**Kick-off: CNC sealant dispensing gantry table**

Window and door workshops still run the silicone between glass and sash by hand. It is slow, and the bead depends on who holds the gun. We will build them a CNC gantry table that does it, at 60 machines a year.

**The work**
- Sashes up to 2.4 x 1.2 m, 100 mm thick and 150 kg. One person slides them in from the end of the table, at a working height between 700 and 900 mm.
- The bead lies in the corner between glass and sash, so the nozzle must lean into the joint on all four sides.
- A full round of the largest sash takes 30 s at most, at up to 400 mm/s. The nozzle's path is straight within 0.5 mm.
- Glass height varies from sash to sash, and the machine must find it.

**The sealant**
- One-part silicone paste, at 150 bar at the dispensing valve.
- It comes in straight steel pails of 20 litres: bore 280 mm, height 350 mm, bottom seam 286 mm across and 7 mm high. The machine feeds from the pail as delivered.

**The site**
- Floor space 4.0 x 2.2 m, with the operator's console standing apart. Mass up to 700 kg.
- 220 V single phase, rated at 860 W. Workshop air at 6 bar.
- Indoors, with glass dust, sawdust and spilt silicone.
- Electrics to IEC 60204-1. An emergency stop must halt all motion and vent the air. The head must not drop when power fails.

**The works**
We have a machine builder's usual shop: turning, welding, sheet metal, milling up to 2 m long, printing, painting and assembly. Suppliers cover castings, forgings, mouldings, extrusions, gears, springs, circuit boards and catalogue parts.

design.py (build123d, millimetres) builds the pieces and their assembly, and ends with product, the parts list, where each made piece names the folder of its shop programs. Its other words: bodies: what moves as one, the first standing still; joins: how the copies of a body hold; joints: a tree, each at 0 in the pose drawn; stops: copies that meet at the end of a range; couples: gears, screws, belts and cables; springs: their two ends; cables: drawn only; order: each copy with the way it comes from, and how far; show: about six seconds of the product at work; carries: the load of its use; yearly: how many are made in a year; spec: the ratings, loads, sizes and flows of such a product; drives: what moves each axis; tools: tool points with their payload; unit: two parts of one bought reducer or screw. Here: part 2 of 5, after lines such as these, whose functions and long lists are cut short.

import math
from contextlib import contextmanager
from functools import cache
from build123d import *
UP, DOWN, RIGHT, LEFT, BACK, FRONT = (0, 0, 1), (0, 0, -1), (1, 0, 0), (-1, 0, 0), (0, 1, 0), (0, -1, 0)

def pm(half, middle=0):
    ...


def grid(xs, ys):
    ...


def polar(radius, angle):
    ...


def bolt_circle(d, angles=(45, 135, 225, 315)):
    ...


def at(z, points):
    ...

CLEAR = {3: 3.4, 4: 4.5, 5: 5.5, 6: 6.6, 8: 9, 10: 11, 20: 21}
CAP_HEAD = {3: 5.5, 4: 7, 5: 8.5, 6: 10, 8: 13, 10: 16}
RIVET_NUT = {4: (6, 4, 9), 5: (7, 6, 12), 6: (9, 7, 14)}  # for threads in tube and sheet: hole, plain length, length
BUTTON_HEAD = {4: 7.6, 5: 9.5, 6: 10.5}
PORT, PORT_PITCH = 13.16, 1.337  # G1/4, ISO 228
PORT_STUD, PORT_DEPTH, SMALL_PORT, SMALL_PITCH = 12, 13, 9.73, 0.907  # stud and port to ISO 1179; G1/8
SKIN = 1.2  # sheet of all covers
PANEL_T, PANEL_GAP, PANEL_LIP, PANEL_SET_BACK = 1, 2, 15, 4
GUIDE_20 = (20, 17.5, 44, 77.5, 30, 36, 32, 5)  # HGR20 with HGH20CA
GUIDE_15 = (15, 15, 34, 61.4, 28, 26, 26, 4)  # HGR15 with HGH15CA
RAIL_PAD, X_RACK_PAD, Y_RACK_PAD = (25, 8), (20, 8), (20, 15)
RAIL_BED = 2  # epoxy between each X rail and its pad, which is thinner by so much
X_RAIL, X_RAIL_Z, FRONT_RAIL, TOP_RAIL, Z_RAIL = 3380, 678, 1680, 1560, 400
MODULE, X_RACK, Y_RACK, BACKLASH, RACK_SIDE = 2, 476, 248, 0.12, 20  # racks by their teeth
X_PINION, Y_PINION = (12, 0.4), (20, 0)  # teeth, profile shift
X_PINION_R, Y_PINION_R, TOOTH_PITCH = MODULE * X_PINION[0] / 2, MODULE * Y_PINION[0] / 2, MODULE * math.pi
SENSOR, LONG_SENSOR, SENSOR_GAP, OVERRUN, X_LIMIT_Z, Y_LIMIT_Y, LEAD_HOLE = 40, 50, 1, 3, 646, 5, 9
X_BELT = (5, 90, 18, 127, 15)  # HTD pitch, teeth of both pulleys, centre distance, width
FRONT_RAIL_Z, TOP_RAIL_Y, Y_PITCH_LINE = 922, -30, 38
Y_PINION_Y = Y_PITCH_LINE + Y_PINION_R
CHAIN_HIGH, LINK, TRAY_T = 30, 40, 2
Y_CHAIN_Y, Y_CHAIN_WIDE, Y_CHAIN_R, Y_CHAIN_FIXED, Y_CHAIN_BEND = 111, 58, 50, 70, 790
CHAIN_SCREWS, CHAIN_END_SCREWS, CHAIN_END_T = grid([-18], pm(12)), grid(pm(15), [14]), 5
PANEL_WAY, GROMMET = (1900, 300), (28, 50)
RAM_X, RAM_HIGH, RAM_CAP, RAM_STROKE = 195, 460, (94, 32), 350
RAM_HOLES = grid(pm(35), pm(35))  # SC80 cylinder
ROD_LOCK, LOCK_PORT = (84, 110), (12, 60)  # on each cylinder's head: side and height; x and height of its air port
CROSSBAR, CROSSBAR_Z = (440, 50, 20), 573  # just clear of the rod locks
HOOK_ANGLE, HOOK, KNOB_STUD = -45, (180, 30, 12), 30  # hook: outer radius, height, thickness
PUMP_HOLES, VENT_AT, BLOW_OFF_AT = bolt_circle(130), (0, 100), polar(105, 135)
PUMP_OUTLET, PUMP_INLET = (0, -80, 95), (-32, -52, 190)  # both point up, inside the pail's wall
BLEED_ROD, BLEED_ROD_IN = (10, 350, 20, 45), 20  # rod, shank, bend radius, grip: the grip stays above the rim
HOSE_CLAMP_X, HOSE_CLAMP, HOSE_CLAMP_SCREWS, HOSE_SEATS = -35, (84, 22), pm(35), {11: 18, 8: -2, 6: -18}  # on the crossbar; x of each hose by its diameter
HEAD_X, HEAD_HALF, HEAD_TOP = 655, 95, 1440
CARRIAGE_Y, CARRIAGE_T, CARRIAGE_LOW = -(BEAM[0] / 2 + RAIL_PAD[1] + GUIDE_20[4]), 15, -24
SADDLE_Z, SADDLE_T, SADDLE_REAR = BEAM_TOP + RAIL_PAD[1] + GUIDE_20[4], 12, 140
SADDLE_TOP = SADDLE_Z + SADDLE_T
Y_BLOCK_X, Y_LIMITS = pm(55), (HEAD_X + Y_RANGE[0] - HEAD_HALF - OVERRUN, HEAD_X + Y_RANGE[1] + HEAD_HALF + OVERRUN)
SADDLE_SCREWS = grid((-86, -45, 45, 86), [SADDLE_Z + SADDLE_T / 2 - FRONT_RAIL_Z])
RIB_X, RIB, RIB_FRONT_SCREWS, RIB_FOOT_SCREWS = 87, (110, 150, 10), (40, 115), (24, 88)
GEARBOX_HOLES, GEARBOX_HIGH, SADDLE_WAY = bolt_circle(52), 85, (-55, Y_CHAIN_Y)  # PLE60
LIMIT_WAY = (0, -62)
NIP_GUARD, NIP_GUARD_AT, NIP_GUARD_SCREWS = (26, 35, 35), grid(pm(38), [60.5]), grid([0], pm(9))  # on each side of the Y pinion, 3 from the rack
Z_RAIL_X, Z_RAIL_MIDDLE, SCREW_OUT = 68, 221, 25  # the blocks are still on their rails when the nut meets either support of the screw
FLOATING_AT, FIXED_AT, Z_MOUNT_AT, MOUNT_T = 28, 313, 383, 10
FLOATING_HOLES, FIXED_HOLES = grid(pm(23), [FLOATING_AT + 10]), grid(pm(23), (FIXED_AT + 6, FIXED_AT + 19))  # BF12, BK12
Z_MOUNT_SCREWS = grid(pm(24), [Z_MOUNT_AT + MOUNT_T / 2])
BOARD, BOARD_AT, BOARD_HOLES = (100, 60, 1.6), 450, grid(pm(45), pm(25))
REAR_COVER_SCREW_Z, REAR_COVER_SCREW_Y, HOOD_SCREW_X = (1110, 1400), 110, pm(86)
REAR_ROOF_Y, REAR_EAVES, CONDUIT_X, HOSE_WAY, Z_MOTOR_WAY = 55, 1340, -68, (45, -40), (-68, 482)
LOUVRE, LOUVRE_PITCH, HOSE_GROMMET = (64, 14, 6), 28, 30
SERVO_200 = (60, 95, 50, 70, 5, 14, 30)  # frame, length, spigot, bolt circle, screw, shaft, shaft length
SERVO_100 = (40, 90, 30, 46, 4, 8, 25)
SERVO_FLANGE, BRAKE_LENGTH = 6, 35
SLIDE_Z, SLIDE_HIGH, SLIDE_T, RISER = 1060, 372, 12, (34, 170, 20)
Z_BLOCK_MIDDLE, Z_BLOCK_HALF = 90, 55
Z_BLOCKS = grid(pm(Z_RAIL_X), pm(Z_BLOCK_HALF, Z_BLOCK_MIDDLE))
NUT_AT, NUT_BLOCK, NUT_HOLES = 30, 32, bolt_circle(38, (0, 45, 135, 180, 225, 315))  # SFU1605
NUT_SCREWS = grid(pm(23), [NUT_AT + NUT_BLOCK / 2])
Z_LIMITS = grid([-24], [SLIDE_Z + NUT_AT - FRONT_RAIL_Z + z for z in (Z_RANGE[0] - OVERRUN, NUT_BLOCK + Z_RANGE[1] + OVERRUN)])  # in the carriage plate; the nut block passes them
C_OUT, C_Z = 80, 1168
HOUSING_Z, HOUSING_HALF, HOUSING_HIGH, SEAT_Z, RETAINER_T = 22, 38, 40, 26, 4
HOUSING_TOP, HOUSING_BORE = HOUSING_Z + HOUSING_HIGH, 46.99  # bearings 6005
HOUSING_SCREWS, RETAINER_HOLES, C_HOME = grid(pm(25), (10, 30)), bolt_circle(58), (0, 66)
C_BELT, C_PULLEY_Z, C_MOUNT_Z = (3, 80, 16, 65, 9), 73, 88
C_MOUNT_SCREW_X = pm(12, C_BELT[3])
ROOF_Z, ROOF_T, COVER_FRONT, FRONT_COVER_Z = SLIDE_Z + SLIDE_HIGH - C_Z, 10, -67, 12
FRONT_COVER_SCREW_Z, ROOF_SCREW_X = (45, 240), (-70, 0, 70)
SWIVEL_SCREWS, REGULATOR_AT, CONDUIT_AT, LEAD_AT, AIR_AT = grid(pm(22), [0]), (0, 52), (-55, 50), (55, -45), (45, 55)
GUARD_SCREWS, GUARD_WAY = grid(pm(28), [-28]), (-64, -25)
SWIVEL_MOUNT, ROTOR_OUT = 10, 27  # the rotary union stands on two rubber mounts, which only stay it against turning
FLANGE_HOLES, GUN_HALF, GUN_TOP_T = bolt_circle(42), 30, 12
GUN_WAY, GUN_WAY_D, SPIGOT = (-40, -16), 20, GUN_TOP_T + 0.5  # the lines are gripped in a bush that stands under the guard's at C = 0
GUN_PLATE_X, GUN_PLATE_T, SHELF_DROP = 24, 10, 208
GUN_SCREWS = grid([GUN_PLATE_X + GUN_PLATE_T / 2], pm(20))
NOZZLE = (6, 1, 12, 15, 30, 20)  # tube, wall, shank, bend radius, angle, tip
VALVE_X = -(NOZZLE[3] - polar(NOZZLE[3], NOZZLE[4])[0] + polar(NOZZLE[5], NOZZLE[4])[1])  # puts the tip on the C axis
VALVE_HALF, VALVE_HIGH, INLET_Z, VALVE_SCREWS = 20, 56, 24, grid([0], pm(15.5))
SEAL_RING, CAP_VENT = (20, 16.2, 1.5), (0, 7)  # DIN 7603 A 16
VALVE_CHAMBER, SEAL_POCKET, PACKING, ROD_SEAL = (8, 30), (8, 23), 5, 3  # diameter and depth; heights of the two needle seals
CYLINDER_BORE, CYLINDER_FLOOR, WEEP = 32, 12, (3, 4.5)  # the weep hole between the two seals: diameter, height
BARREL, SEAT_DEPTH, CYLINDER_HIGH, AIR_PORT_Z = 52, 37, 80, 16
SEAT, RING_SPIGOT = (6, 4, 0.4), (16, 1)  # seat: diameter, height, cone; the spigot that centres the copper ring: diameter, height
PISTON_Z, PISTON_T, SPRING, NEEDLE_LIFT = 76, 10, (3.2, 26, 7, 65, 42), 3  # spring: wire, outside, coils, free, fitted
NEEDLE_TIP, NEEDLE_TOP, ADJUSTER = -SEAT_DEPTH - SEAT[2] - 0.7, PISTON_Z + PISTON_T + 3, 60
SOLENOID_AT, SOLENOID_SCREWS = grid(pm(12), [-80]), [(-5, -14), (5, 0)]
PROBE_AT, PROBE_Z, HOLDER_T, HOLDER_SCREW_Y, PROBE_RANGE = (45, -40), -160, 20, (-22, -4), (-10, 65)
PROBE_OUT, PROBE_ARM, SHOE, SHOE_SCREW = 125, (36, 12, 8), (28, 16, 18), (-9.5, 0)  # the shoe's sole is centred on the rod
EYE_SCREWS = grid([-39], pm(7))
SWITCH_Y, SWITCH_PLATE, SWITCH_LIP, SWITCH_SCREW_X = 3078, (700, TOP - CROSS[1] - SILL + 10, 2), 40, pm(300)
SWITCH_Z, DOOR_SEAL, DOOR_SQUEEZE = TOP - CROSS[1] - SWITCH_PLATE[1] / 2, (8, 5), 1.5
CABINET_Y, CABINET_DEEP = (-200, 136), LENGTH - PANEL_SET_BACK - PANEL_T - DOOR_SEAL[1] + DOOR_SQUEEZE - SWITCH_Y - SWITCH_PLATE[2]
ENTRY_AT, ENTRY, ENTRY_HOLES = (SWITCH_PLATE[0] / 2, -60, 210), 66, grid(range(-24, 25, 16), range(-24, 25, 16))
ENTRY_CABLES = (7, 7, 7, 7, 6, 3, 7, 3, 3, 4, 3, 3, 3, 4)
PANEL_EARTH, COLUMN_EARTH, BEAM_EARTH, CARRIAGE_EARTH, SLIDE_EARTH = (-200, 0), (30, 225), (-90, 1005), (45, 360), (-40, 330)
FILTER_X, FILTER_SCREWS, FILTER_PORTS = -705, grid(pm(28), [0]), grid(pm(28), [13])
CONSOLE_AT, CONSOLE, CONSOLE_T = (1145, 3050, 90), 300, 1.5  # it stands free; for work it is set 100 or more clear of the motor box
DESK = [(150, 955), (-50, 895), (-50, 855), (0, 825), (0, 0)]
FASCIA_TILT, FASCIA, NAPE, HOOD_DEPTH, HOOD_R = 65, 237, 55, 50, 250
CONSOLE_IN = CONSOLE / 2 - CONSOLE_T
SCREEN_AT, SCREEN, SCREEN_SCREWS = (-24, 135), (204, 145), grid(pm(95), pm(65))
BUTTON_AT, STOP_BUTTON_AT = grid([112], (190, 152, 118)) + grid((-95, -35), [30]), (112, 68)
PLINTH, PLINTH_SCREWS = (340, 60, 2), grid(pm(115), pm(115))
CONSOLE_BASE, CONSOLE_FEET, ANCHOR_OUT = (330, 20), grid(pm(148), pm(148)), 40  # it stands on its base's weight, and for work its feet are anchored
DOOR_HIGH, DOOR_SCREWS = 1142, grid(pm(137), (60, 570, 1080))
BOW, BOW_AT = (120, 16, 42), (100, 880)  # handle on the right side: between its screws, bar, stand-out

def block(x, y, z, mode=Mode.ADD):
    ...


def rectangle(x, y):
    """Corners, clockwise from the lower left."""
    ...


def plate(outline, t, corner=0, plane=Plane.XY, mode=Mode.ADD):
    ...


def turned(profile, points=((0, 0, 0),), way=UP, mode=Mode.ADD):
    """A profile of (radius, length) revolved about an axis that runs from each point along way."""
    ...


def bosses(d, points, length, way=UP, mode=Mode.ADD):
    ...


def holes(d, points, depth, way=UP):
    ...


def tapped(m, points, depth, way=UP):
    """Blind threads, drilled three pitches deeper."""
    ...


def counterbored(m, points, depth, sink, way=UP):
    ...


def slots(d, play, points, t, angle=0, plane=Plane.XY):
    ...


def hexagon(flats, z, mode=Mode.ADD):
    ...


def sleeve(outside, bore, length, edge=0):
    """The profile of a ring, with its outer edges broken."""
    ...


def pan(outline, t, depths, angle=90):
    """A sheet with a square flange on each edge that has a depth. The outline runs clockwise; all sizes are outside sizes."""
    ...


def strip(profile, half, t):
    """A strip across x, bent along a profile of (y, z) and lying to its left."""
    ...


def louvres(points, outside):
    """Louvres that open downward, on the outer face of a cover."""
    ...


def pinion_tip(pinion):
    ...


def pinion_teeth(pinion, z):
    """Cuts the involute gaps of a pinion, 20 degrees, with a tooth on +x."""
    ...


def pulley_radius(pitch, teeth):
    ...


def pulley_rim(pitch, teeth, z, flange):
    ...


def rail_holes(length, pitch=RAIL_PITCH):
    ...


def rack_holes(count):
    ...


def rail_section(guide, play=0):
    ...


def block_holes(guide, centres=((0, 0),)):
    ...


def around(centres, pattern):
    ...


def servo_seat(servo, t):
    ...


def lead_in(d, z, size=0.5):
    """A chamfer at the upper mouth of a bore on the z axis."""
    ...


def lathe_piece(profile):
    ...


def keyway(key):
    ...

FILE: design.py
@cache
def make_bleed_rod():
    d, shank, radius, grip = BLEED_ROD
    with BuildPart() as part:
        with BuildLine(Plane.XZ) as path:
            Line((0, 0), (0, shank))
            bend = CenterArc((radius, shank), radius, 180, -90)
            Line(bend @ 1, bend @ 1 + (bend % 1) * grip)
        with BuildSketch():
            Circle(d / 2)
        sweep(path=path.line)
        chamfer(part.faces().filter_by(GeomType.PLANE).edges(), 0.5)
    return part.part


# Carriage

def rib_screws():
    return grid(pm(RIB_X), [SADDLE_TOP + z - FRONT_RAIL_Z for z in RIB_FRONT_SCREWS])


@cache
def make_carriage_plate():
    t, top = CARRIAGE_T, HEAD_TOP - SKIN - FRONT_RAIL_Z
    with BuildPart() as part:
        plate(rectangle(pm(HEAD_HALF), (CARRIAGE_LOW, top)), t, 3)
        tapped(4, [(x, top, t / 2) for x in HOOD_SCREW_X], 8, FRONT)
        counterbored(5, at(t, block_holes(GUIDE_20, grid(Y_BLOCK_X, [0])) + SADDLE_SCREWS + rib_screws()), t, 5, DOWN)
        holes(4, at(0, grid(pm(Z_RAIL_X), [Z_RAIL_MIDDLE + y for y, _ in rail_holes(Z_RAIL)])), t)
        holes(6, at(0, FLOATING_HOLES + FIXED_HOLES), t)
        holes(CLEAR[5], at(0, Z_MOUNT_SCREWS), t)
        holes(8, at(0, Z_LIMITS), t)
        holes(5, at(0, [CARRIAGE_EARTH]), t)
        holes(18, at(0, [Z_MOTOR_WAY]), t)
        holes(3, at(0, around([(0, BOARD_AT)], BOARD_HOLES)), t)
        for side in (-1, 1):
            tapped(4, [(side * HEAD_HALF, z - FRONT_RAIL_Z, t / 2) for z in REAR_COVER_SCREW_Z], 8, (-side, 0, 0))
    return part.part


@cache
def make_saddle():
    t = SADDLE_T
    with BuildPart() as part:
        plate(rectangle(pm(HEAD_HALF), (CARRIAGE_Y, SADDLE_REAR)), t, 2)
        holes(CLEAR[5], at(0, block_holes(GUIDE_20, grid(Y_BLOCK_X, [TOP_RAIL_Y]))), t)
        holes(40.1, [(0, Y_PINION_Y, 0)], t)
        holes(LEAD_HOLE, at(0, [LIMIT_WAY]), t)
        holes(CLEAR[4], at(0, around([(0, Y_CHAIN_Y)], CHAIN_END_SCREWS) + around(NIP_GUARD_AT, NIP_GUARD_SCREWS)), t)
        tapped(4, [(x, SADDLE_REAR, t / 2) for x in HOOD_SCREW_X], 8, FRONT)
        counterbored(5, at(0, around([(0, Y_PINION_Y)], GEARBOX_HOLES) + grid(pm(RIB_X), [CARRIAGE_Y + y for y in RIB_FOOT_SCREWS])), t, 5.5)
        plate(rectangle(pm(22, SADDLE_WAY[0]), pm(23, SADDLE_WAY[1])), t, 6, mode=Mode.SUBTRACT)
        tapped(5, [(x, CARRIAGE_Y, t / 2) for x, _ in SADDLE_SCREWS], 12, BACK)
        for side in (-1, 1):
            tapped(4, [(side * HEAD_HALF, REAR_COVER_SCREW_Y, t / 2)], 8, (-side, 0, 0))
    return part.part


@cache
def make_nip_guard():
    wide, deep, high = NIP_GUARD
    with BuildPart() as part:
        plate(rectangle(pm(wide / 2), pm(deep / 2)), high, 2)
        tapped(4, at(high, NIP_GUARD_SCREWS), 15, DOWN)
    return part.part


@cache
def make_carriage_rib():
    wide, high, t = RIB
    with BuildPart() as part:
        plate([(0, 0), (wide, 0), (wide, 20), (20, high), (0, high)], t, 2)
        tapped(5, [(0, y, t / 2) for y in RIB_FRONT_SCREWS], 12, RIGHT)
        tapped(5, [(x, 0, t / 2) for x in RIB_FOOT_SCREWS], 12, BACK)
    return part.part


Y_PINION_BLANK = [(7.5, 0), *sleeve(2 * pinion_tip(Y_PINION), 0, RACK_SIDE, 0.5)[1:-1], (14, RACK_SIDE), (14, 29.5), (13.5, 30), (7.5, 30), (7.01, 29.5), (7.01, 0.5)]
Y_PINION_KEYWAY = (5, 9.3)  # DIN 6885


@cache
def make_y_pinion():
    with BuildPart() as part:
        turned(Y_PINION_BLANK)
        pinion_teeth(Y_PINION, (0, RACK_SIDE))
        block((0, Y_PINION_KEYWAY[1]), pm(Y_PINION_KEYWAY[0] / 2), (0, 30), Mode.SUBTRACT)
    return part.part


@cache
def make_z_motor_mount():
    with BuildPart() as part:
        plate(rectangle(pm(31), (-21, SCREW_OUT)), MOUNT_T, 2)
        servo_seat(SERVO_100, MOUNT_T)
        tapped(5, [(x, SCREW_OUT, MOUNT_T / 2) for x, _ in Z_MOUNT_SCREWS], 12, FRONT)
    return part.part


def rear_cover_screws():
    return [(CARRIAGE_Y - CARRIAGE_T / 2, z - SADDLE_Z) for z in REAR_COVER_SCREW_Z] + [(REAR_COVER_SCREW_Y, SADDLE_T / 2)]


def rear_cover_profile():
    front, rear = CARRIAGE_Y - CARRIAGE_T + 0.5, SADDLE_REAR + SKIN
    return [(rear, 0.5), (rear, REAR_EAVES - SADDLE_Z), (REAR_ROOF_Y, HEAD_TOP - SADDLE_Z), (front, HEAD_TOP - SADDLE_Z), (front, 0.5)]


@cache
def make_right_cheek():
    with BuildPart() as part:
        plate(rear_cover_profile(), SKIN)
        holes(CLEAR[4], at(0, rear_cover_screws()), SKIN)
        louvres(cheek_louvres(1), Plane.XY.offset(SKIN))
    return part.part


def cheek_louvres(side):
    return [(side * 30, 50 + k * LOUVRE_PITCH) for k in range(6)]


@cache
def make_left_cheek():
    with BuildPart() as part:
        add(make_right_cheek())
        mirror(about=Plane.YZ, mode=Mode.REPLACE)
    return part.part


def hood_screws():
    return (at(HEAD_TOP - SADDLE_Z, grid(HOOD_SCREW_X, [CARRIAGE_Y - CARRIAGE_T / 2])), UP), (at(SADDLE_T / 2, grid(HOOD_SCREW_X, [SADDLE_REAR + SKIN])), BACK)


def conduit_way():
    low, high = (Vector(CONDUIT_X, *corner) for corner in rear_cover_profile()[1:3])
    return Plane((low + high) / 2, x_dir=high - low, z_dir=Vector(RIGHT).cross(high - low))


@cache
def make_rear_hood():
    with BuildPart() as part:
        strip(rear_cover_profile()[:-1], HEAD_HALF, SKIN)
        for points, way in hood_screws():
            holes(CLEAR[4], points, -SKIN, way)
        holes(HOSE_GROMMET, at(HEAD_TOP - SADDLE_Z, [HOSE_WAY]), SKIN, DOWN)
        holes(HOSE_GROMMET, [conduit_way().origin], SKIN, conduit_way().z_dir)
    return part.part


@cache
def make_junction_board():
    with BuildPart() as part:
        plate(rectangle(pm(BOARD[0] / 2), pm(BOARD[1] / 2)), BOARD[2])
        holes(3.2, at(0, BOARD_HOLES), BOARD[2])
    return part.part


# Z slide and C axis

def housing_screws():
    return around([(0, C_Z + HOUSING_Z - SLIDE_Z)], HOUSING_SCREWS)


def c_mount_screws():
    return grid(C_MOUNT_SCREW_X, [C_Z + C_MOUNT_Z + MOUNT_T / 2 - SLIDE_Z])


@cache
def make_slide_plate():
    t = SLIDE_T
    with BuildPart() as part:
        plate(rectangle(pm(HEAD_HALF), (0, SLIDE_HIGH)), t, 3)
        counterbored(4, at(t, block_holes(GUIDE_15, Z_BLOCKS)), t, 7, DOWN)
        counterbored(5, at(t, NUT_SCREWS), t, 5.5, DOWN)
        holes(CLEAR[6], at(0, housing_screws()), t)
        holes(5, at(0, [SLIDE_EARTH]), t)
        slots(CLEAR[5], 4, c_mount_screws(), t)  # they tension the C belt
        tapped(5, [(x, SLIDE_HIGH, t / 2) for x in ROOF_SCREW_X], 12, FRONT)
        for side in (-1, 1):
            tapped(4, [(side * HEAD_HALF, C_Z + z - SLIDE_Z, t / 2) for z in FRONT_COVER_SCREW_Z], 8, (-side, 0, 0))
    return part.part


@cache
def make_riser():
    with BuildPart() as part:
        plate(rectangle(pm(RISER[0] / 2 + 1), pm(RISER[1] / 2)), RISER[2], 2)
        holes(CLEAR[4], at(0, block_holes(GUIDE_15, grid([0], pm(Z_BLOCK_HALF)))), RISER[2])
    return part.part


@cache
def make_nut_block():
    front = SCREW_OUT - GUIDE_15[4] - RISER[2]
    with BuildPart() as part:
        plate(rectangle(pm(30), (front, 20)), NUT_BLOCK, 2)
        holes(28.1, [(0, 0, 0)], NUT_BLOCK)
        lead_in(28.1, NUT_BLOCK)
        tapped(5, at(NUT_BLOCK, NUT_HOLES), 11, DOWN)
        tapped(5, [(x, front, NUT_BLOCK / 2) for x, _ in NUT_SCREWS], 11, BACK)
    return part.part


@cache
def make_spindle_housing():
    with BuildPart() as part:
        plate(rectangle(pm(HOUSING_HALF), (-HOUSING_HALF, C_OUT)), HOUSING_HIGH, 4)
        holes(41, [(0, 0, 0)], HOUSING_HIGH)
        holes(HOUSING_BORE, [(0, 0, HOUSING_HIGH)], HOUSING_TOP - SEAT_Z, DOWN)
        lead_in(HOUSING_BORE, HOUSING_HIGH)
        tapped(4, at(HOUSING_HIGH, RETAINER_HOLES), 10, DOWN)
        tapped(4, at(0, GUARD_SCREWS), 8)
        holes(8, at(0, [C_HOME]), HOUSING_HIGH)
        holes(9, at(HOUSING_HIGH, [C_HOME]), HOUSING_HIGH - 14, DOWN)
        tapped(6, [(x, C_OUT, z) for x, z in HOUSING_SCREWS], 15, FRONT)
    return part.part


SPINDLE_TOP, SPINDLE_THREAD, SPINDLE_KEY = 97, 85, (8, 18, 75.5, 8.5)  # DIN 6885, 8 x 7 for a shaft of 25
SPINDLE = [(PORT / 2, -SPIGOT), (10.5, -SPIGOT), (11, 0.5 - SPIGOT), (11, 0), (27.5, 0), (28, 0.5), (28, 9.5), (27.5, 10), (15, 10), (15, SEAT_Z), (12.505, SEAT_Z), (12.505, HOUSING_TOP),
           (12.5, HOUSING_TOP + 1), (12.5, SPINDLE_TOP - 1),
           (11.5, SPINDLE_TOP), (PORT / 2, SPINDLE_TOP), (PORT / 2, SPINDLE_TOP - PORT_DEPTH), (5.9, SPINDLE_TOP - PORT_DEPTH), (5.9, PORT_DEPTH - SPIGOT), (PORT / 2, PORT_DEPTH - SPIGOT)]


@cache
def make_spindle():
    with BuildPart() as part:
        turned(SPINDLE)
        keyway(SPINDLE_KEY)
        holes(5, at(0, FLANGE_HOLES), 10)
    return part.part


INNER_SPACER, OUTER_SPACER, RETAINER = sleeve(31, 25.1, 12, 0.3), sleeve(46.9, 41, 12, 0.3), sleeve(68, 41, RETAINER_T, 0.3)


@cache
def make_inner_spacer():
    return lathe_piece(INNER_SPACER)


@cache
def make_outer_spacer():
    return lathe_piece(OUTER_SPACER)


@cache
def make_bearing_retainer():
    with BuildPart() as part:
        turned(RETAINER)
        holes(CLEAR[4], at(0, RETAINER_HOLES), RETAINER_T)
    return part.part


@cache
def make_c_motor_mount():
    with BuildPart() as part:
        plate(rectangle(pm(22), (-22, C_OUT)), MOUNT_T, 2)
        servo_seat(SERVO_100, MOUNT_T)
        tapped(5, [(x - C_BELT[3], C_OUT, MOUNT_T / 2) for x in C_MOUNT_SCREW_X], 12, FRONT)
    return part.part


@cache
def make_head_roof():
    with BuildPart() as part:
        plate(rectangle(pm(HEAD_HALF + SKIN), (COVER_FRONT, C_OUT + SLIDE_T)), ROOF_T, 3)
        holes(CLEAR[5], at(0, grid(ROOF_SCREW_X, [C_OUT + SLIDE_T / 2])), ROOF_T)
        holes(24, [(0, 0, 0)], ROOF_T)
        holes(HOSE_GROMMET, at(0, [CONDUIT_AT]), ROOF_T)
        holes(LEAD_HOLE, at(0, [LEAD_AT, AIR_AT]), ROOF_T)
        holes(4, at(0, SWIVEL_SCREWS + around([REGULATOR_AT], SWIVEL_SCREWS)), ROOF_T)
        holes(18, at(0, [REGULATOR_AT]), ROOF_T)
    return part.part


@cache
def make_belt_guard():
    side = [(HEAD_HALF - 0.5, COVER_FRONT + 3), (HEAD_HALF - 0.5, C_OUT - 0.5), (17, C_OUT - 0.5), (17, -17)]
    with BuildPart() as part:
        plate(side + [(-x, y) for x, y in reversed(side)], SKIN, 3)
        holes(CLEAR[4], at(0, GUARD_SCREWS), SKIN)
        holes(HOSE_GROMMET, at(0, [GUARD_WAY]), SKIN)
    return part.part


def front_louvres():
    """Middles of the louvres on each side of the front cover: y, z."""
    return [(30, FRONT_COVER_Z + 40 + k * LOUVRE_PITCH) for k in range(5)]


@cache
def make_front_cover():
    half, deep = HEAD_HALF + SKIN, C_OUT + SLIDE_T - COVER_FRONT
    with BuildPart() as part:
        pan(rectangle(pm(half), (FRONT_COVER_Z, ROOF_Z - 0.3)), SKIN, (deep, 0, deep, 0), -90)
        holes(CLEAR[4], [(-half, y, SKIN - deep + SLIDE_T / 2) for y in FRONT_COVER_SCREW_Z], 2 * half, RIGHT)
        for side in (-1, 1):
            louvres([(side * y, z) for y, z in front_louvres()], Plane((side * half, 0, SKIN + COVER_FRONT), x_dir=(0, 0, -side), z_dir=(side, 0, 0)))
    return part.part


# Gun

@cache
def make_gun_top():
    side = [(-54, GUN_HALF - 8), (-46, GUN_HALF), (GUN_PLATE_X + GUN_PLATE_T + 2, GUN_HALF), (C_HOME[1] + 5, 7)]  # the tongue is the reference flag
    with BuildPart() as part:
        plate(side + [(x, -y) for x, y in reversed(side)], GUN_TOP_T, 4)
        holes(22.05, [(0, 0, 0)], GUN_TOP_T)
        lead_in(22.05, GUN_TOP_T)
        counterbored(5, at(0, FLANGE_HOLES), GUN_TOP_T, 5.5)  # sunk, so that a spanner passes to the elbow
        holes(GUN_WAY_D, at(0, [GUN_WAY]), GUN_TOP_T)
        counterbored(5, at(GUN_TOP_T, GUN_SCREWS), GUN_TOP_T, 5.5, DOWN)
    return part.part


def holder_screws():
    return grid(HOLDER_SCREW_Y, [PROBE_Z - HOLDER_T / 2])


@cache
def make_gun_plate():
    t = GUN_PLATE_T
    with BuildPart() as part:
        plate(rectangle(pm(GUN_HALF), (-SHELF_DROP, -GUN_TOP_T)), t, 1)
        holes(3, at(0, around(SOLENOID_AT, SOLENOID_SCREWS)), t)
        holes(CLEAR[5], at(0, holder_screws()), t)
        tapped(5, [(y, -GUN_TOP_T, t / 2) for _, y in GUN_SCREWS], 12, FRONT)
        tapped(5, [(y, -SHELF_DROP, t / 2) for _, y in GUN_SCREWS], 12, BACK)
    return part.part


@cache
def make_valve_shelf():
    t = GUN_PLATE_T
    with BuildPart() as part:
        plate(rectangle((-47, GUN_PLATE_X + t), pm(GUN_HALF)), t, 3)
        holes(23, [(VALVE_X, 0, 0)], t)
        holes(CLEAR[4], at(0, around([(VALVE_X, 0)], VALVE_SCREWS)), t)
        holes(CLEAR[5], at(0, GUN_SCREWS), t)
        holes(CLEAR[3], at(0, EYE_SCREWS), t)
    return part.part


@cache
def make_valve_body():
    with BuildPart() as part:
        plate(rectangle(pm(VALVE_HALF), pm(VALVE_HALF)), VALVE_HIGH, 10)
        holes(4.2, [(0, 0, 0)], VALVE_HIGH)
        for z, way, pocket in ((0, UP, VALVE_CHAMBER), (VALVE_HIGH, DOWN, SEAL_POCKET)):  # sealant chamber and seal pocket
            for d, depth in ((16, 12), (14.5, 16), pocket):
                holes(d, [(0, 0, z)], depth, way)
        for d, depth in ((PORT, PORT_DEPTH), (11.8, PORT_DEPTH + 2.5), (6.5, VALVE_HALF)):
            holes(d, [(-VALVE_HALF, 0, INLET_Z)], depth, RIGHT)
        tapped(4, at(0, VALVE_SCREWS), 11)
    return part.part


BARREL_FLATS = 19
SEAT_BARREL = [(1.5, -BARREL), (5.3, -BARREL), (6, 0.7 - BARREL), (6, -44), (5.2, -44), (5.2, -42), (9.5, -42), (11, -41), (11, -1 - SEAL_RING[2]), (9.5, -SEAL_RING[2]),
               *around([(0, -SEAL_RING[2])], [(RING_SPIGOT[0] / 2, 0), (RING_SPIGOT[0] / 2, RING_SPIGOT[1]), (6.9, RING_SPIGOT[1])]),
               (6.9, 3), (8, 3), (8, 9), (7, 10), (3.5, 10), (3.5, -SEAT_DEPTH), (SEAT[0] / 2, -SEAT_DEPTH),
               (SEAT[0] / 2, -SEAT_DEPTH - SEAT[1]), (1.5, -SEAT_DEPTH - SEAT[1])]


def hexagon_piece(profile, flats):
    with BuildPart() as part:
        turned(profile)
        hexagon(flats, (min(z for _, z in profile), max(z for _, z in profile)), Mode.INTERSECT)
    return part.part


@cache
def make_seat_barrel():
    """It seals on a copper ring, and stays in at a nozzle change."""
    return hexagon_piece(SEAT_BARREL, BARREL_FLATS)


UNION_FLATS = 17
UNION_NUT = [(4.2, -6), (8.5, -6), (10, -5), (10, 6), (8.5, 7), (6, 7), (6, -1), (5.5, -1), (5.5, -3), (4.2, -3)]


@cache
def make_union_nut():
    return hexagon_piece(UNION_NUT, UNION_FLATS)


NOZZLE_COLLAR = [(3.05, -8), (3.7, -8), (4, -7.7), (4, -3), (5.3, -3), (5.3, 0), (3.05, 0)]


@cache
def make_nozzle_collar():
    """The nozzle is turned until its tip stands on the C axis; the union nut then clamps this collar against the barrel."""
    return lathe_piece(NOZZLE_COLLAR)


@cache
def make_nozzle():
    d, wall, shank, radius, angle, tip = NOZZLE
    with BuildPart() as part:
        with BuildLine(Plane.XZ) as path:
            Line((0, 0), (0, -shank))
            bend = CenterArc((radius, -shank), radius, 180, angle)
            Line(bend @ 1, bend @ 1 + (bend % 1) * tip)
        with BuildSketch():
            Circle(d / 2)
            Circle(d / 2 - wall, mode=Mode.SUBTRACT)
        sweep(path=path.line)
    return part.part


NOSE, CYLINDER_R, CAP_THREAD = PACKING - SEAL_POCKET[1], CYLINDER_BORE / 2 + 4, CYLINDER_BORE + 2  # the nose enters the pocket and backs the packing
VALVE_CYLINDER = [(2.05, NOSE), (3.97, NOSE), (3.97, -15.8), (6.4, -15.8), (6.9, -15.3), (6.9, -11), (8, -10), (8, -3), (6.9, -3), (6.9, SEAL_RING[2]),
                  (CYLINDER_R - 0.5, SEAL_RING[2]), (CYLINDER_R, SEAL_RING[2] + 0.5), (CYLINDER_R, CYLINDER_HIGH - 0.5), (CYLINDER_R - 0.5, CYLINDER_HIGH),
                  (CAP_THREAD / 2, CYLINDER_HIGH), (CAP_THREAD / 2, CYLINDER_HIGH - 10), (CYLINDER_BORE / 2, CYLINDER_HIGH - 10), (CYLINDER_BORE / 2, CYLINDER_FLOOR),
                  (4, CYLINDER_FLOOR), (4, CYLINDER_FLOOR - ROD_SEAL), (2.05, CYLINDER_FLOOR - ROD_SEAL)]


@cache
def make_valve_cylinder():
    with BuildPart() as part:
        turned(VALVE_CYLINDER)
        holes(5, [(0, -CYLINDER_R, AIR_PORT_Z)], 6, BACK)
        holes(WEEP[0], [(-CYLINDER_R, 0, WEEP[1])], CYLINDER_R, RIGHT)  # a leak past the packing comes out here, and never reaches the air
    return part.part


VALVE_CAP = [(3, -8), *around([(CAP_THREAD / 2, 0)], [(-1, -8), (0, -7), (0, -2), (-0.8, -2), (-0.8, 0)]), *around([(CYLINDER_R, 0)], [(-0.5, 0), (0, 0.5), (0, 5), (-1, 6)]), (3, 6)]


@cache
def make_valve_cap():
    with BuildPart() as part:
        turned(VALVE_CAP)
        holes(2, at(6, [CAP_VENT]), 14, DOWN)  # vents the spring's room
        turned([(0, 0), (2.1, 0), (2.1, 4), (0, 5.3)], at(6, grid(pm(11), [0])), DOWN, Mode.SUBTRACT)  # for a pin spanner
    return part.part


PISTON = [(2, 0), *around([(CYLINDER_BORE / 2, 0)], [(-0.55, 0), (-0.05, 0.5), (-0.05, 3.7), (-1.7, 3.7), (-1.7, 6.3), (-0.05, 6.3), (-0.05, PISTON_T - 0.5), (-0.55, PISTON_T)]), (2, PISTON_T)]


@cache
def make_piston():
    return lathe_piece(PISTON)


NEEDLE_LENGTH, NEEDLE_THREAD = NEEDLE_TOP - NEEDLE_TIP, 15
NEEDLE = [(0, 0), (0.8, 0), (2, 1.2), (2, NEEDLE_LENGTH - 0.5), (1.5, NEEDLE_LENGTH), (0, NEEDLE_LENGTH)]


@cache
def make_needle():
    return lathe_piece(NEEDLE)


@cache
def make_valve_spring():
    return lathe_piece(sleeve(SPRING[1], SPRING[1] - 2 * SPRING[0], SPRING[4]))


HANDLE_AT, HANDLE_IN, HANDLE = (45.5, 24), 14, (10, 26, 20, 25, 34)  # turns the gun by hand in teaching: rod, shank, bend radius, angle, grip


@cache
def make_probe_holder():
    back = GUN_PLATE_X + GUN_PLATE_T
    with BuildPart() as part:
        plate(rectangle((back, 57), (-52, HANDLE_AT[1])), HOLDER_T, 2)
        holes(12, at(0, [PROBE_AT]), HOLDER_T)
        tapped(5, [(back, y, HOLDER_T / 2) for y in HOLDER_SCREW_Y], 11, RIGHT)
        tapped(HANDLE[0], at(HOLDER_T / 2, [HANDLE_AT]), HANDLE_IN + 2.5, FRONT)
    return part.part


@cache
def make_setting_handle():
    d, shank, radius, angle, grip = HANDLE
    with BuildPart() as part:
        with BuildLine(Plane.YZ) as path:
            Line((0, 0), (shank, 0))
            bend = CenterArc((shank, radius), radius, 270, angle)
            Line(bend @ 1, bend @ 1 + (bend % 1) * grip)
        with BuildSketch(Plane.XZ):
            Circle(d / 2)
        sweep(path=path.line)
        chamfer(part.faces().filter_by(GeomType.PLANE).edges(), 0.5)
    return part.part


@cache
def make_probe_arm():
    reach, wide, t = PROBE_ARM
    with BuildPart() as part:
        plate(rectangle((-reach - 6, 6), pm(wide / 2)), t, 3)
        holes(4, [(0, 0, 0)], t)
        holes(CLEAR[4], at(0, [SHOE_SCREW]), t)
    return part.part


@cache
def make_probe_shoe():
    with BuildPart() as part:
        plate(rectangle(pm(SHOE[0] / 2), pm(SHOE[1] / 2)), SHOE[2], 4)
        tapped(4, at(SHOE[2], [SHOE_SCREW]), 10, DOWN)
    return part.part


# Console

def fascia_plane():
    return Plane((0, *DESK[0]), x_dir=RIGHT, z_dir=(0, *polar(1, FASCIA_TILT + 90)))


def console_side(angle):
    brow, nape = (fascia_plane().from_local_coords((0, FASCIA, -z)) for z in (0, NAPE))
    t = CONSOLE_T
    with BuildPart() as part:
        pan([*reversed(DESK), (brow.Y, brow.Z), (CONSOLE, nape.Z), (CONSOLE, 0)], t, (0, 0, 0, 0, 0, 0, 22, 0), angle)
        inward = CONSOLE / 2 - DOOR_SCREWS[-1][0]
        holes(3.3, [(CONSOLE, z, inward if angle > 0 else t - inward) for x, z in DOOR_SCREWS if x > 0], t, LEFT)
    return part.part


@cache
def make_console_left():
    return console_side(90)

@cache
def make_console_right():
    with BuildPart() as part:
        add(console_side(-90))
        holes(CLEAR[6], at(0, around([BOW_AT], grid(pm(BOW[0] / 2), [0]))), CONSOLE_T)
    return part.part


@cache
def make_console_front():
    with BuildPart() as part:
        strip(DESK, CONSOLE_IN, CONSOLE_T)
    return part.part


def arched(low):
    """A sheet between the console's sides, from low up to the hood."""
    with BuildSketch() as sketch:
        with BuildLine():
            Polyline((-CONSOLE_IN, FASCIA), (-CONSOLE_IN, low), (CONSOLE_IN, low), (CONSOLE_IN, FASCIA))
            RadiusArc((-CONSOLE_IN, FASCIA), (CONSOLE_IN, FASCIA), HOOD_R)
        make_face()
    extrude(sketch.sketch, CONSOLE_T, dir=DOWN)


@cache
def make_fascia():
    with BuildPart() as part:
        arched(0)
        plate(rectangle(pm(88, SCREEN_AT[0]), pm(60, SCREEN_AT[1])), -CONSOLE_T, 2, mode=Mode.SUBTRACT)
        holes(CLEAR[4], at(0, around([SCREEN_AT], SCREEN_SCREWS)), CONSOLE_T, DOWN)
        holes(16.2, at(0, BUTTON_AT + [STOP_BUTTON_AT]), CONSOLE_T, DOWN)  # IEC 60947-5-1, size 16
    return part.part


@cache
def make_hood_gable():
    with BuildPart() as part:
        arched(FASCIA - 3)
    return part.part


@cache
def make_console_hood():
    spread = math.degrees(math.asin(CONSOLE_IN / HOOD_R))
    centre = FASCIA - polar(HOOD_R, spread)[0]
    with BuildPart() as part:
        with BuildSketch(Plane((0, centre, 0), x_dir=(*polar(1, 90 - spread), 0), z_dir=(*polar(1, -spread), 0))):
            Polygon(*rectangle((HOOD_R, HOOD_R + CONSOLE_T), (-HOOD_DEPTH, 0)), align=None)
        revolve(axis=Axis((0, centre, 0), UP), revolution_arc=2 * spread)
    return part.part


@cache
def make_console_door():
    with BuildPart() as part:
        plate(rectangle(pm(CONSOLE / 2 - 1), (4, DOOR_HIGH)), SKIN, 3)
        holes(CLEAR[4], at(0, DOOR_SCREWS), SKIN)
        holes(16.2, [(0, 60, 0)], SKIN)
    return part.part


@cache
def make_plinth():
    wide, high, t = PLINTH
    with BuildPart() as part:
        pan(rectangle(pm(wide / 2), pm(wide / 2)), t, 4 * [high], -90)
        holes(CLEAR[8], at(0, PLINTH_SCREWS), t)
    return part.part


@cache
def make_console_base():
    wide, t = CONSOLE_BASE
    with BuildPart() as part:
        plate(rectangle(pm(wide / 2), pm(wide / 2)), t, 10)
        holes(8, at(0, PLINTH_SCREWS), t)
        holes(12, at(0, CONSOLE_FEET), t)
    return part.part


# Standard parts

@cache
def make_cap_screw(m, length):
    r = CAP_HEAD[m] / 2
    with BuildPart() as part:
        turned([(0, -length), (0.38 * m, -length), (m / 2, 0.12 * m - length), (m / 2, 0), (r, 0), (r, 0.9 * m), (0.9 * r, m), (0, m)])
        hexagon(0.8 * m, (0.45 * m, m), Mode.SUBTRACT)
    return part.part


@cache
def make_button_screw(m, length):
    r, high = BUTTON_HEAD[m] / 2, 0.55 * m
    with BuildPart() as part:
        turned([(0, -length), (0.38 * m, -length), (m / 2, 0.12 * m - length), (m / 2, 0), (r, 0), (r, 0.15 * high), (0.8 * r, 0.62 * high), (0.42 * r, high), (0, high)])
        hexagon(0.6 * m, (0.4 * high, high), Mode.SUBTRACT)
    return part.part


@cache
def make_set_screw(m, length):
    with BuildPart() as part:
        turned([(0, -length), (0.38 * m, -length), (m / 2, 0.12 * m - length), (m / 2, 0), (0, 0)])
        hexagon(m / 2, (-0.48 * m, 0), Mode.SUBTRACT)
    return part.part


@cache
def make_adjuster_screw():
    return hexagon_piece([(0, -ADJUSTER), (2.4, -ADJUSTER), (3, 0.6 - ADJUSTER), (3, 0), (4.95, 0), (5.8, 0.6), (5.8, 3.4), (4.95, 4), (0, 4)], 10)


@cache
def make_star_knob():
    with BuildPart() as part:
        turned([(0, -KNOB_STUD), (3.2, -KNOB_STUD), (4, 0.8 - KNOB_STUD), (4, 0), (7, 0), (7, 10), (16, 12), (16, 18), (14, 20), (0, 20)])
        holes(9, at(9, bolt_circle(35, range(0, 360, 60))), 12)
    return part.part


@cache
def make_rivet_nut(m):
    """Drawn without its thin head and the collar that setting throws up behind the wall"""
    body, plain, length = RIVET_NUT[m]
    return lathe_piece([(body / 2 - 0.6, 0), (body / 2, 0), (body / 2, -length), (m / 2, -length), (m / 2, -plain), (body / 2 - 0.6, -plain)])


@cache
def make_tapping_screw():
    return lathe_piece([(0, -9.5), (0.4, -9.5), (2.1, -6.1), (2.1, 0), (4, 0), (4, 2), (2.6, 3.5), (0, 3.5)])


@cache
def make_stud():
    return lathe_piece([(r, z - 30) for r, z in sleeve(10, 0, 30, 0.6)])


@cache
def make_dowel():
    return lathe_piece(sleeve(8, 0, 20, 0.8))


@cache
def make_nut(m, flats, high):
    corner = flats / math.sqrt(3) + 0.05
    return hexagon_piece([(m / 2, 0), (flats / 2 - 0.05, 0), (corner, 0.12 * high), (corner, 0.88 * high), (flats / 2 - 0.05, high), (m / 2, high)], flats)


@cache
def make_ring(outside, bore, wide):
    return lathe_piece(sleeve(outside, bore, wide))


@cache
def make_o_ring(bore, cord):
    with BuildPart() as part:
        Torus((bore + cord) / 2, cord / 2)
    return part.part


@cache
def make_key(key, high):
    wide, length, middle, floor = key
    with BuildPart() as part:
        with BuildSketch(Plane.YZ):
            SlotOverall(length, wide, rotation=90)
        extrude(amount=high)
    return part.part


@cache
def make_standoff(m, flats, length):
    with BuildPart() as part:
        hexagon(flats, (0, length))
        bosses(m, [(0, 0, 0)], 2 * m, DOWN)
        holes(m, [(0, 0, length)], 2 * m + 1, DOWN)
    return part.part


@cache
def make_foot(high):
    return lathe_piece([(0, 0), (22, 0), (22, 4), (10, 8), (6, 8), (6, high - 1), (5, high), (0, high)])


@cache
def make_anchor_foot(high):
    with BuildPart() as part:
        add(make_foot(high))
        plate(rectangle(pm(14), (0, ANCHOR_OUT + 14)), 3, 10)
        holes(CLEAR[10], [(0, ANCHOR_OUT, 0)], 3)
    return part.part


@cache
def make_bow_handle():
    half, d, out = BOW[0] / 2, BOW[1], BOW[2] - BOW[1] / 2
    with BuildPart() as part:
        with BuildLine(Plane.XZ) as path:
            FilletPolyline((-half, 0), (-half, out), (half, out), (half, 0), radius=d)
        with BuildSketch():
            with Locations((-half, 0)):
                Circle(d / 2)
        sweep(path=path.line)
        holes(6, at(0, grid(pm(half), [0])), 13)
    return part.part


@cache
def make_gland():
    with BuildPart() as part:
        turned([(4.5, -8), (8, -8), (8, 3.5), (7.6, 3.5), (7.6, 5.5), (10.6, 5.5), (10.6, 19), (7.6, 25), (4.5, 25)])
        hexagon(19, (0, 3.5))
        holes(9, [(0, 0, 0)], 4)
    return part.part


@cache
def make_grommet():
    d, long = GROMMET
    with BuildPart() as part:
        for z, wide, t in ((-2, d + 8, 2), (0, d, PANEL_T), (PANEL_T, d + 2, 2)):
            with BuildSketch(Plane.XY.offset(z)):
                SlotCenterToCenter(long, wide)
                SlotCenterToCenter(long, d - 5, mode=Mode.SUBTRACT)
            extrude(amount=t)
    return part.part


@cache
def make_round_grommet(hole, wall, bore):
    r = hole / 2
    return lathe_piece([(bore / 2, -2 - wall), (r + 0.8, -2 - wall), (r + 0.8, -wall), (r, -wall), (r, 0), (r + 3, 0), (r + 3, 2), (bore / 2, 2)])


@cache
def make_bush(hole, length, bore):
    r = hole / 2 + 0.2
    return lathe_piece([(bore / 2, -length), (r - 0.6, -length), (r, 1 - length), (r, 0), (r + 2, 0), (r + 1, 3), (bore / 2, 3)])


@cache
def make_buffer(high):
    return lathe_piece([(0, -8), (3, -8), (3, 0), (12.5, 0), (12.5, high - 4), (10, high), (0, high)])


@cache
def make_rubber_mount():
    return lathe_piece([(0, -8), (2, -8), (2, 0), (7.5, 0), (7.5, SWIVEL_MOUNT), (2, SWIVEL_MOUNT), (2, SWIVEL_MOUNT - 5), (0, SWIVEL_MOUNT - 5)])


@cache
def make_entry_plate():
    with BuildPart() as part:
        for z, side, t in ((-2 - SKIN, ENTRY + 1.6, 2), (-SKIN, ENTRY, SKIN), (0, ENTRY + 10, 4)):
            plate(rectangle(pm(side / 2), pm(side / 2)), t, 4, Plane.XY.offset(z))
        for d, point in zip(ENTRY_CABLES, ENTRY_HOLES):  # each membrane is pierced by its cable
            holes(d + 0.2, at(4, [point]), 8, DOWN)
    return part.part


@cache
def make_door_seal():
    (wide, t), half, high = DOOR_SEAL, SWITCH_PLATE[0] / 2 - SKIN / 2, (CABINET_Y[1] - CABINET_Y[0] - SKIN) / 2
    with BuildPart() as part:
        for grow, mode in ((wide / 2, Mode.ADD), (-wide / 2, Mode.SUBTRACT)):
            plate(rectangle(pm(half + grow), pm(high + grow)), t, mode=mode)
    return part.part


@cache
def make_rail_bed():
    with BuildPart() as part:
        block(pm(X_RAIL / 2), pm(RAIL_PAD[0] / 2), (0, RAIL_BED))
        holes(CLEAR[5], at(0, rail_holes(X_RAIL)), RAIL_BED)
    return part.part


@cache
def make_proximity_switch(length):
    return lathe_piece([(0, 0), (4, 0), (4, length - 4), (2.5, length - 4), (2.5, length), (0, length)])


# Bought motion parts

@cache
def make_rail(guide, length):
    with BuildPart() as part:
        plate(rail_section(guide), length, plane=Plane.YZ.offset(-length / 2))
        counterbored(guide[7], at(guide[1], rail_holes(length)), guide[1], guide[1] - 9, DOWN)
    return part.part


@cache
def make_guide_block(guide):
    _, _, wide, length, high, along, _, m = guide
    with BuildPart() as part:
        block(pm(along / 2 + 7), pm(wide / 2), (4.5, high))
        block(pm(length / 2), pm(wide / 2 - 0.5), (4.5, high - 1))  # end caps with wipers
        plate(rail_section(guide, 0.03), length, plane=Plane.YZ.offset(-length / 2), mode=Mode.SUBTRACT)
        holes(m, at(high, block_holes(guide)), 7.5, DOWN)
    return part.part


@cache
def make_rack(count):
    pitch, lean = TOOTH_PITCH, math.tan(math.radians(20))
    tip, root, end = pitch / 4 - MODULE * lean, pitch / 4 + 1.25 * MODULE * lean, count * pitch / 2
    tooth = [(-root, 1.25 * MODULE), (-tip, -MODULE), (tip, -MODULE), (root, 1.25 * MODULE)]
    teeth = around([((k + 0.5) * pitch - end, 0) for k in range(count)], tooth)
    with BuildPart() as part:
        plate([(-end, RACK_SIDE - MODULE), (-end, 1.25 * MODULE), *teeth, (end, 1.25 * MODULE), (end, RACK_SIDE - MODULE)], RACK_SIDE)
        counterbored(5, at(RACK_SIDE, rack_holes(count)), RACK_SIDE, 7, DOWN)
    return part.part


@cache
def make_servo(servo, brake=0):
    frame, length, spigot, circle, m, shaft, _ = servo
    half, top, notch = frame / 2, length + brake, polar(circle / 2, 45)[0] - CAP_HEAD[m] / 2 - 1
    with BuildPart() as part:
        plate(rectangle(pm(half), pm(half)), top - 22, 3)
        for x, y in grid((-1, 1), (-1, 1)):
            block((x * notch, x * half), (y * notch, y * half), (SERVO_FLANGE, top), Mode.SUBTRACT)
        turned([(0, top - 22), (half - 4, top - 22), (half - 4, top - 2), (half - 6, top), (0, top)])  # encoder
        for z in (top - 36, top - 13):  # power and encoder sockets
            block(pm(8), (half - 8, half + 9), pm(7, z))
        bosses(spigot, [(0, 0, 0)], 2.5, DOWN)
        holes(CLEAR[m], at(0, bolt_circle(circle)), SERVO_FLANGE)
        holes(shaft + 2.1, [(0, 0, -2.5)], 43)
    return part.part


@cache
def make_servo_shaft(servo):
    shaft, length = servo[5:]
    with BuildPart() as part:
        turned([(0, -length), (shaft / 2 - 0.5, -length), (shaft / 2, 0.5 - length), (shaft / 2, -3), (shaft / 2 + 1, -3), (shaft / 2 + 1, 40), (0, 40)])
        if servo == SERVO_200:
            block((0, 9), pm(2.5), (-length + 2, -8))  # key
            holes(4, [(0, 0, -length)], 12)
        else:
            block((3.5, 5), pm(4), (-length, -4), Mode.SUBTRACT)  # flat
    return part.part


@cache
def make_x_pulley():
    with BuildPart() as part:
        pulley_rim(X_BELT[0], X_BELT[1], (11, 29), 0)
        turned(rectangle((16, 62), (17, 29)), mode=Mode.SUBTRACT)
        turned([(0, 0), (8.5, 0), (8.5, 5), (14, 5), (14, 11), (0, 11)])
        holes(12.02, [(0, 0, 0)], 29)
        block((0, 7.8), pm(2), (0, 29), Mode.SUBTRACT)
    return part.part


@cache
def make_x_motor_pulley():
    with BuildPart() as part:
        pulley_rim(X_BELT[0], X_BELT[2], (-28, -8), 3)
        bosses(22, [(0, 0, -30.5)], 27.5)
        holes(14.02, [(0, 0, -31)], 30)
        block((0, 9.3), pm(2.5), (-31, 0), Mode.SUBTRACT)
    return part.part


@cache
def make_c_pulley():
    with BuildPart() as part:
        pulley_rim(C_BELT[0], C_BELT[1], (11, 25), 0)
        turned([(0, 0), (15.75, 0), (19, 1.5), (19, 11), (0, 11)])
        holes(25.02, [(0, 0, 0)], 25)
        block((0, 15.8), pm(SPINDLE_KEY[0] / 2), (0, 25), Mode.SUBTRACT)
    return part.part


@cache
def make_c_motor_pulley():
    with BuildPart() as part:
        pulley_rim(C_BELT[0], C_BELT[2], (-25, -11), 2)
        bosses(17, [(0, 0, -11)], 8)
        holes(8.02, [(0, 0, -25)], 25)
        holes(3, [(0, 0, -7)], 9, RIGHT)
    return part.part


@cache
def make_belt(belt):
    pitch, large, small, centres, wide = belt
    big, little = pulley_radius(pitch, large), pulley_radius(pitch, small)
    lean = math.degrees(math.acos((big - little) / centres))
    with BuildPart() as part:
        for back, mode in ((0.35 * pitch, Mode.ADD), (0.02, Mode.SUBTRACT)):
            (ax, ay), (bx, by) = polar(big + back, lean), polar(little + back, lean)
            with BuildSketch():
                with BuildLine():
                    ThreePointArc((ax, ay), (-big - back, 0), (ax, -ay))
                    Line((ax, -ay), (centres + bx, -by))
                    ThreePointArc((centres + bx, -by), (centres + little + back, 0), (centres + bx, by))
                    Line((centres + bx, by), (ax, ay))
                make_face()
            extrude(amount=wide / 2, both=True, mode=mode)
    return part.part


@cache
def make_gearbox():
    with BuildPart() as part:
        bosses(60, [(0, 0, 0)], 55)
        plate(rectangle(pm(30), pm(30)), GEARBOX_HIGH - 55, 3, Plane.XY.offset(55))
        bosses(40, [(0, 0, 0)], 3, DOWN)
        holes(17.1, [(0, 0, -3)], GEARBOX_HIGH)
        holes(30.1, [(0, 0, GEARBOX_HIGH)], 36, DOWN)
        holes(50.05, [(0, 0, GEARBOX_HIGH)], 3, DOWN)
        holes(5, at(0, GEARBOX_HOLES), 11)
        holes(5, at(GEARBOX_HIGH, bolt_circle(SERVO_200[3])), 12, DOWN)
        holes(8, [(0, 0, GEARBOX_HIGH - 16)], 31, LEFT)
    return part.part


@cache
def make_gearbox_input():
    with BuildPart() as part:
        turned([(0, -35.5), (15, -35.5), (15, -4), (7.01, -4), (7.01, -31), (0, -31)])
        block((0, 9.3), pm(2.5), (-31, 0), Mode.SUBTRACT)
        holes(5, [(0, 0, -16)], 16, LEFT)
    return part.part


@cache
def make_gearbox_output():
    with BuildPart() as part:
        turned([(0, -33.5), (6.5, -33.5), (7, -33), (7, -4), (8.5, -4), (8.5, 49), (0, 49)])
        block((0, 9), pm(2.5), (-31, -7))
        holes(4, [(0, 0, -33.5)], 12)
    return part.part


FIXED_Z = FIXED_AT - FLOATING_AT


@cache
def make_ball_screw():  # ends machined for BF12 and BK12
    return lathe_piece([(0, 4), (4.5, 4), (5.005, 4.5), (5.005, 20.5), (8, 20.5), (8, FIXED_Z), (6, FIXED_Z), (6, FIXED_Z + 37), (5, FIXED_Z + 37), (5, FIXED_Z + 51.5), (4.5, FIXED_Z + 52), (0, FIXED_Z + 52)])


@cache
def make_ball_nut():
    with BuildPart() as part:
        turned([(8.03, -32), (14, -32), (14, 0), (24, 0), (24, 10), (8.03, 10)])
        block(pm(25), pm(20), (-32, 10), Mode.INTERSECT)
        holes(CLEAR[5], at(0, NUT_HOLES), 10)
    return part.part


@cache
def make_support(long, rows):
    with BuildPart() as part:
        block(pm(30), (SCREW_OUT - 32.5, SCREW_OUT), (0, long))
        block(pm(17), (-18, 0), (0, long))
        holes(20.05, [(0, 0, 0)], long)
        holes(CLEAR[6], [(x, SCREW_OUT, z) for x, z in grid(pm(23), rows)], 33, FRONT)
    return part.part


@cache
def make_coupling():
    with BuildPart() as part:
        turned([(5.01, 0), (12.5, 0), (12.5, 11), (11, 11), (11, 19), (12.5, 19), (12.5, 30), (4.01, 30), (4.01, 15), (5.01, 15)])
        holes(4, [(0, 0, 6), (0, 0, 24)], 13, RIGHT)
    return part.part


@cache
def make_chain(wide, radius, lower, upper, rise):
    """A drag chain from its fixed end along x, round its bend and back."""
    half, bend = CHAIN_HIGH / 2, math.pi * radius
    count = round((lower + bend + upper) / LINK)

    def pin(s):
        if s < lower:
            return Vector(s, half)
        if s < lower + bend:
            return Vector(lower, half + radius) + Vector(polar(radius, math.degrees((s - lower) / radius) - 90))
        return Vector(2 * lower + bend - s, half + 2 * radius + rise * (s - lower - bend) / upper)

    pins = [pin(k * (lower + bend + upper) / count) for k in range(count + 1)]
    links = [Pos(a.X, 0, a.Y) * Rot(0, -math.degrees(math.atan2((b - a).Y, (b - a).X)), 0) for a, b in zip(pins, pins[1:])]
    with BuildPart() as link:
        plate([(2, -half), (LINK - 3, -half), (LINK - 3, 0), (LINK - 9, half), (8, half), (2, 0)], -3, plane=Plane.XZ.offset(wide / 2))
        bosses(20, [(0, 0.8 - wide / 2, 0)], 1.4, BACK)
        mirror(about=Plane.XZ)
        for z in ((-half, 3 - half), (half - 3, half)):
            block((11, LINK - 11), pm(wide / 2), z)
    with BuildPart() as part:
        block((-26, 24), pm(wide / 2 - 2), (0, 3))  # fixed end
        holes(CLEAR[4], at(0, CHAIN_SCREWS), 3)
        with Locations(*links):
            add(link.part, clean=False)
    return part.part


@cache
def make_chain_end():
    with BuildPart() as part:
        plate(rectangle(pm(24), pm(25)), -CHAIN_END_T, 3)
        holes(4, at(0, CHAIN_END_SCREWS), CHAIN_END_T, DOWN)
    return part.part


# Bought air and sealant parts

@cache
def make_ram_barrel():
    """With its head and the rod lock, which come fitted."""
    (side, high), (x, z), head, lock = ROD_LOCK, LOCK_PORT, RAM_HIGH - RAM_CAP[1], RAM_HIGH - 4
    with BuildPart() as part:
        plate(rectangle(pm(RAM_CAP[0] / 2), pm(RAM_CAP[0] / 2)), RAM_CAP[1], 10)
        bosses(87, [(0, 0, 0)], head)
        holes(80, [(0, 0, RAM_CAP[1])], RAM_HIGH)
        plate(rectangle(pm(RAM_CAP[0] / 2 - 2), pm(RAM_CAP[0] / 2 - 2)), lock - head, 24, Plane.XY.offset(head))
        plate(rectangle(pm(side / 2), pm(side / 2)), high, 10, Plane.XY.offset(lock))
        holes(25.06, [(0, 0, head)], lock - head + high)
        holes(10, at(0, RAM_HOLES), 16)
        bosses(14, [(0, -RAM_CAP[0] / 2, 16)], 16, FRONT)
        bosses(14, [(0, 2 - RAM_CAP[0] / 2, head + 14)], 18, FRONT)
        bosses(14, [(x, -side / 2, lock + z)], RAM_CAP[0] / 2 + 16 - side / 2, FRONT)
    return part.part


@cache
def make_ram_rod():
    low, top = RAM_CAP[1], CROSSBAR_Z + 40
    piston = RAM_HIGH - low - RAM_STROKE
    return lathe_piece([(0, low), (39.97, low), (39.97, piston), (12.5, piston), (12.5, CROSSBAR_Z), (10, CROSSBAR_Z), (10, top - 1), (9, top), (0, top)])


@cache
def make_pump():
    with BuildPart() as part:
        turned([(20, 0), (75, 0), (75, 12), (28, 12), (28, 85), (50, 85), (50, 97), (44, 97), (44, 195), (50, 195), (50, 207), (20, 215), (0, 215), (0, 30), (20, 30)])
        bosses(8, at(97, bolt_circle(90, range(30, 390, 60))), 98)  # tie rods of the air motor
        block(pm(20), (-58, -40), (115, 185))  # reversing valve
        bosses(20, [(0, -20, 55)], -PUMP_OUTLET[1] - 8, FRONT)  # outlet with its elbow, 3/8 NPT
        bosses(17, [PUMP_OUTLET], PUMP_OUTLET[2] - 55, DOWN)
        block((PUMP_INLET[0] - 8, 0), pm(7.5, PUMP_INLET[1]), (160, 176))  # air inlet with its elbow
        bosses(13, [PUMP_INLET], 20, DOWN)
        holes(CLEAR[8], at(0, PUMP_HOLES), 12)
    return part.part


@cache
def make_blow_off_valve():
    return hexagon_piece([(2, -8), (SMALL_PORT / 2, -8), (SMALL_PORT / 2, 0), (8.2, 0), (8.2, 18), (6, 18), (6, 30), (2, 30)], 14)


@cache
def make_hose_clamp():
    (long, deep), half = HOSE_CLAMP, CROSSBAR[2] / 2
    with BuildPart() as part:
        plate(rectangle(pm(long / 2), pm(half)), deep, 3)
        holes(CLEAR[5], at(0, grid(HOSE_CLAMP_SCREWS, [0])), deep)
        for d, x in HOSE_SEATS.items():
            holes(d + 0.2, [(x, -half, deep / 2)], 2 * half, BACK)
    return part.part


@cache
def make_ram_valves():
    with BuildPart() as part:
        plate(rectangle(pm(85), pm(22)), 3, 4)
        block(pm(65), pm(20), (3, 43))
        bosses(28, [(x, 20, 23) for x in (-43, 0)], 32, BACK)  # regulator knobs
        bosses(36, at(43, grid((-43, 0), [0])), 14)  # gauges
        bosses(8, [(43, 0, 43)], 45)  # up and down lever
        bosses(14, [(43, 20, 23)], 10, BACK)  # blow-off button
        holes(CLEAR[5], at(0, grid(pm(75), [0])), 3)
    return part.part


@cache
def make_air_filter():
    with BuildPart() as part:
        plate(rectangle(pm(35), pm(12)), 2, 3)
        block(pm(20), pm(20), (2, 46))
        turned([(0, -105), (10, -105), (18, -90), (18, 0), (15, 0), (15, 55), (0, 55)], [(0, 0, 26)], BACK)
        bosses(38, [(0, 0, 46)], 16)
        for x, y in FILTER_PORTS:  # push-in elbows
            block(pm(8, x), pm(7, y), (17, 38))
        holes(CLEAR[4], at(0, FILTER_SCREWS), 2)
    return part.part


def eared_foot():
    plate(rectangle(pm(27), pm(9)), 4, 4)
    holes(CLEAR[4], at(0, SWIVEL_SCREWS), 4)


@cache
def make_regulator():
    with BuildPart() as part:
        eared_foot()
        turned([(0, 0), (16, 0), (16, 60), (17, 62), (17, 92), (0, 92)])
        bosses(30, [(-12, 0, 70)], 18, LEFT)  # gauge
    return part.part


@cache
def make_regulator_bonnet():
    return lathe_piece([(0, 0), (19, 0), (19, 40), (15, 48), (0, 48)])


@cache
def make_regulator_knob():
    return lathe_piece(sleeve(40, 0, 38, 4))


@cache
def make_swivel():
    with BuildPart() as part:
        eared_foot()
        turned([(0, 0), (17, 0), (17, 55), (11, 60), (11, 96), (0, 96)])
        hexagon(24, (62, 74))
        bosses(18, [(0, 0, 85)], 30, (*polar(1, 30), 0))  # plugged port for bleeding the line; the hose comes in on top
        holes(22.05, [(0, 0, 0)], 40.5)
    return part.part


@cache
def make_swivel_rotor():
    with BuildPart() as part:
        turned([(PORT / 2, -ROTOR_OUT), (11, -ROTOR_OUT), (11, 40), (4, 40), (4, PORT_DEPTH - ROTOR_OUT), (PORT / 2, PORT_DEPTH - ROTOR_OUT)])
        for side in (-1, 1):  # spanner flats
            block(pm(11), (side * 9.5, side * 12), (-ROTOR_OUT, 7 - ROTOR_OUT), Mode.SUBTRACT)
    return part.part


RISER_PIPE = ROOF_Z + ROOF_T + SWIVEL_MOUNT - ROTOR_OUT - SPINDLE_TOP  # between its sealing shoulders


@cache
def make_riser_pipe():
    with BuildPart() as part:
        bosses(PORT, [(0, 0, -PORT_STUD)], RISER_PIPE + 2 * PORT_STUD)
        for z in (0, RISER_PIPE - 10):
            hexagon(19, (z, z + 10))
        holes(6, [(0, 0, -PORT_STUD)], RISER_PIPE + 2 * PORT_STUD)
    return part.part


@cache
def make_needle_seat():
    d, high, cone = SEAT
    return lathe_piece([(1.5, -high), (d / 2 - 0.6, -high), (d / 2 + 0.01, 0.6 - high), (d / 2 + 0.01, 0), (1.5 + cone, 0), (1.5, -cone)])
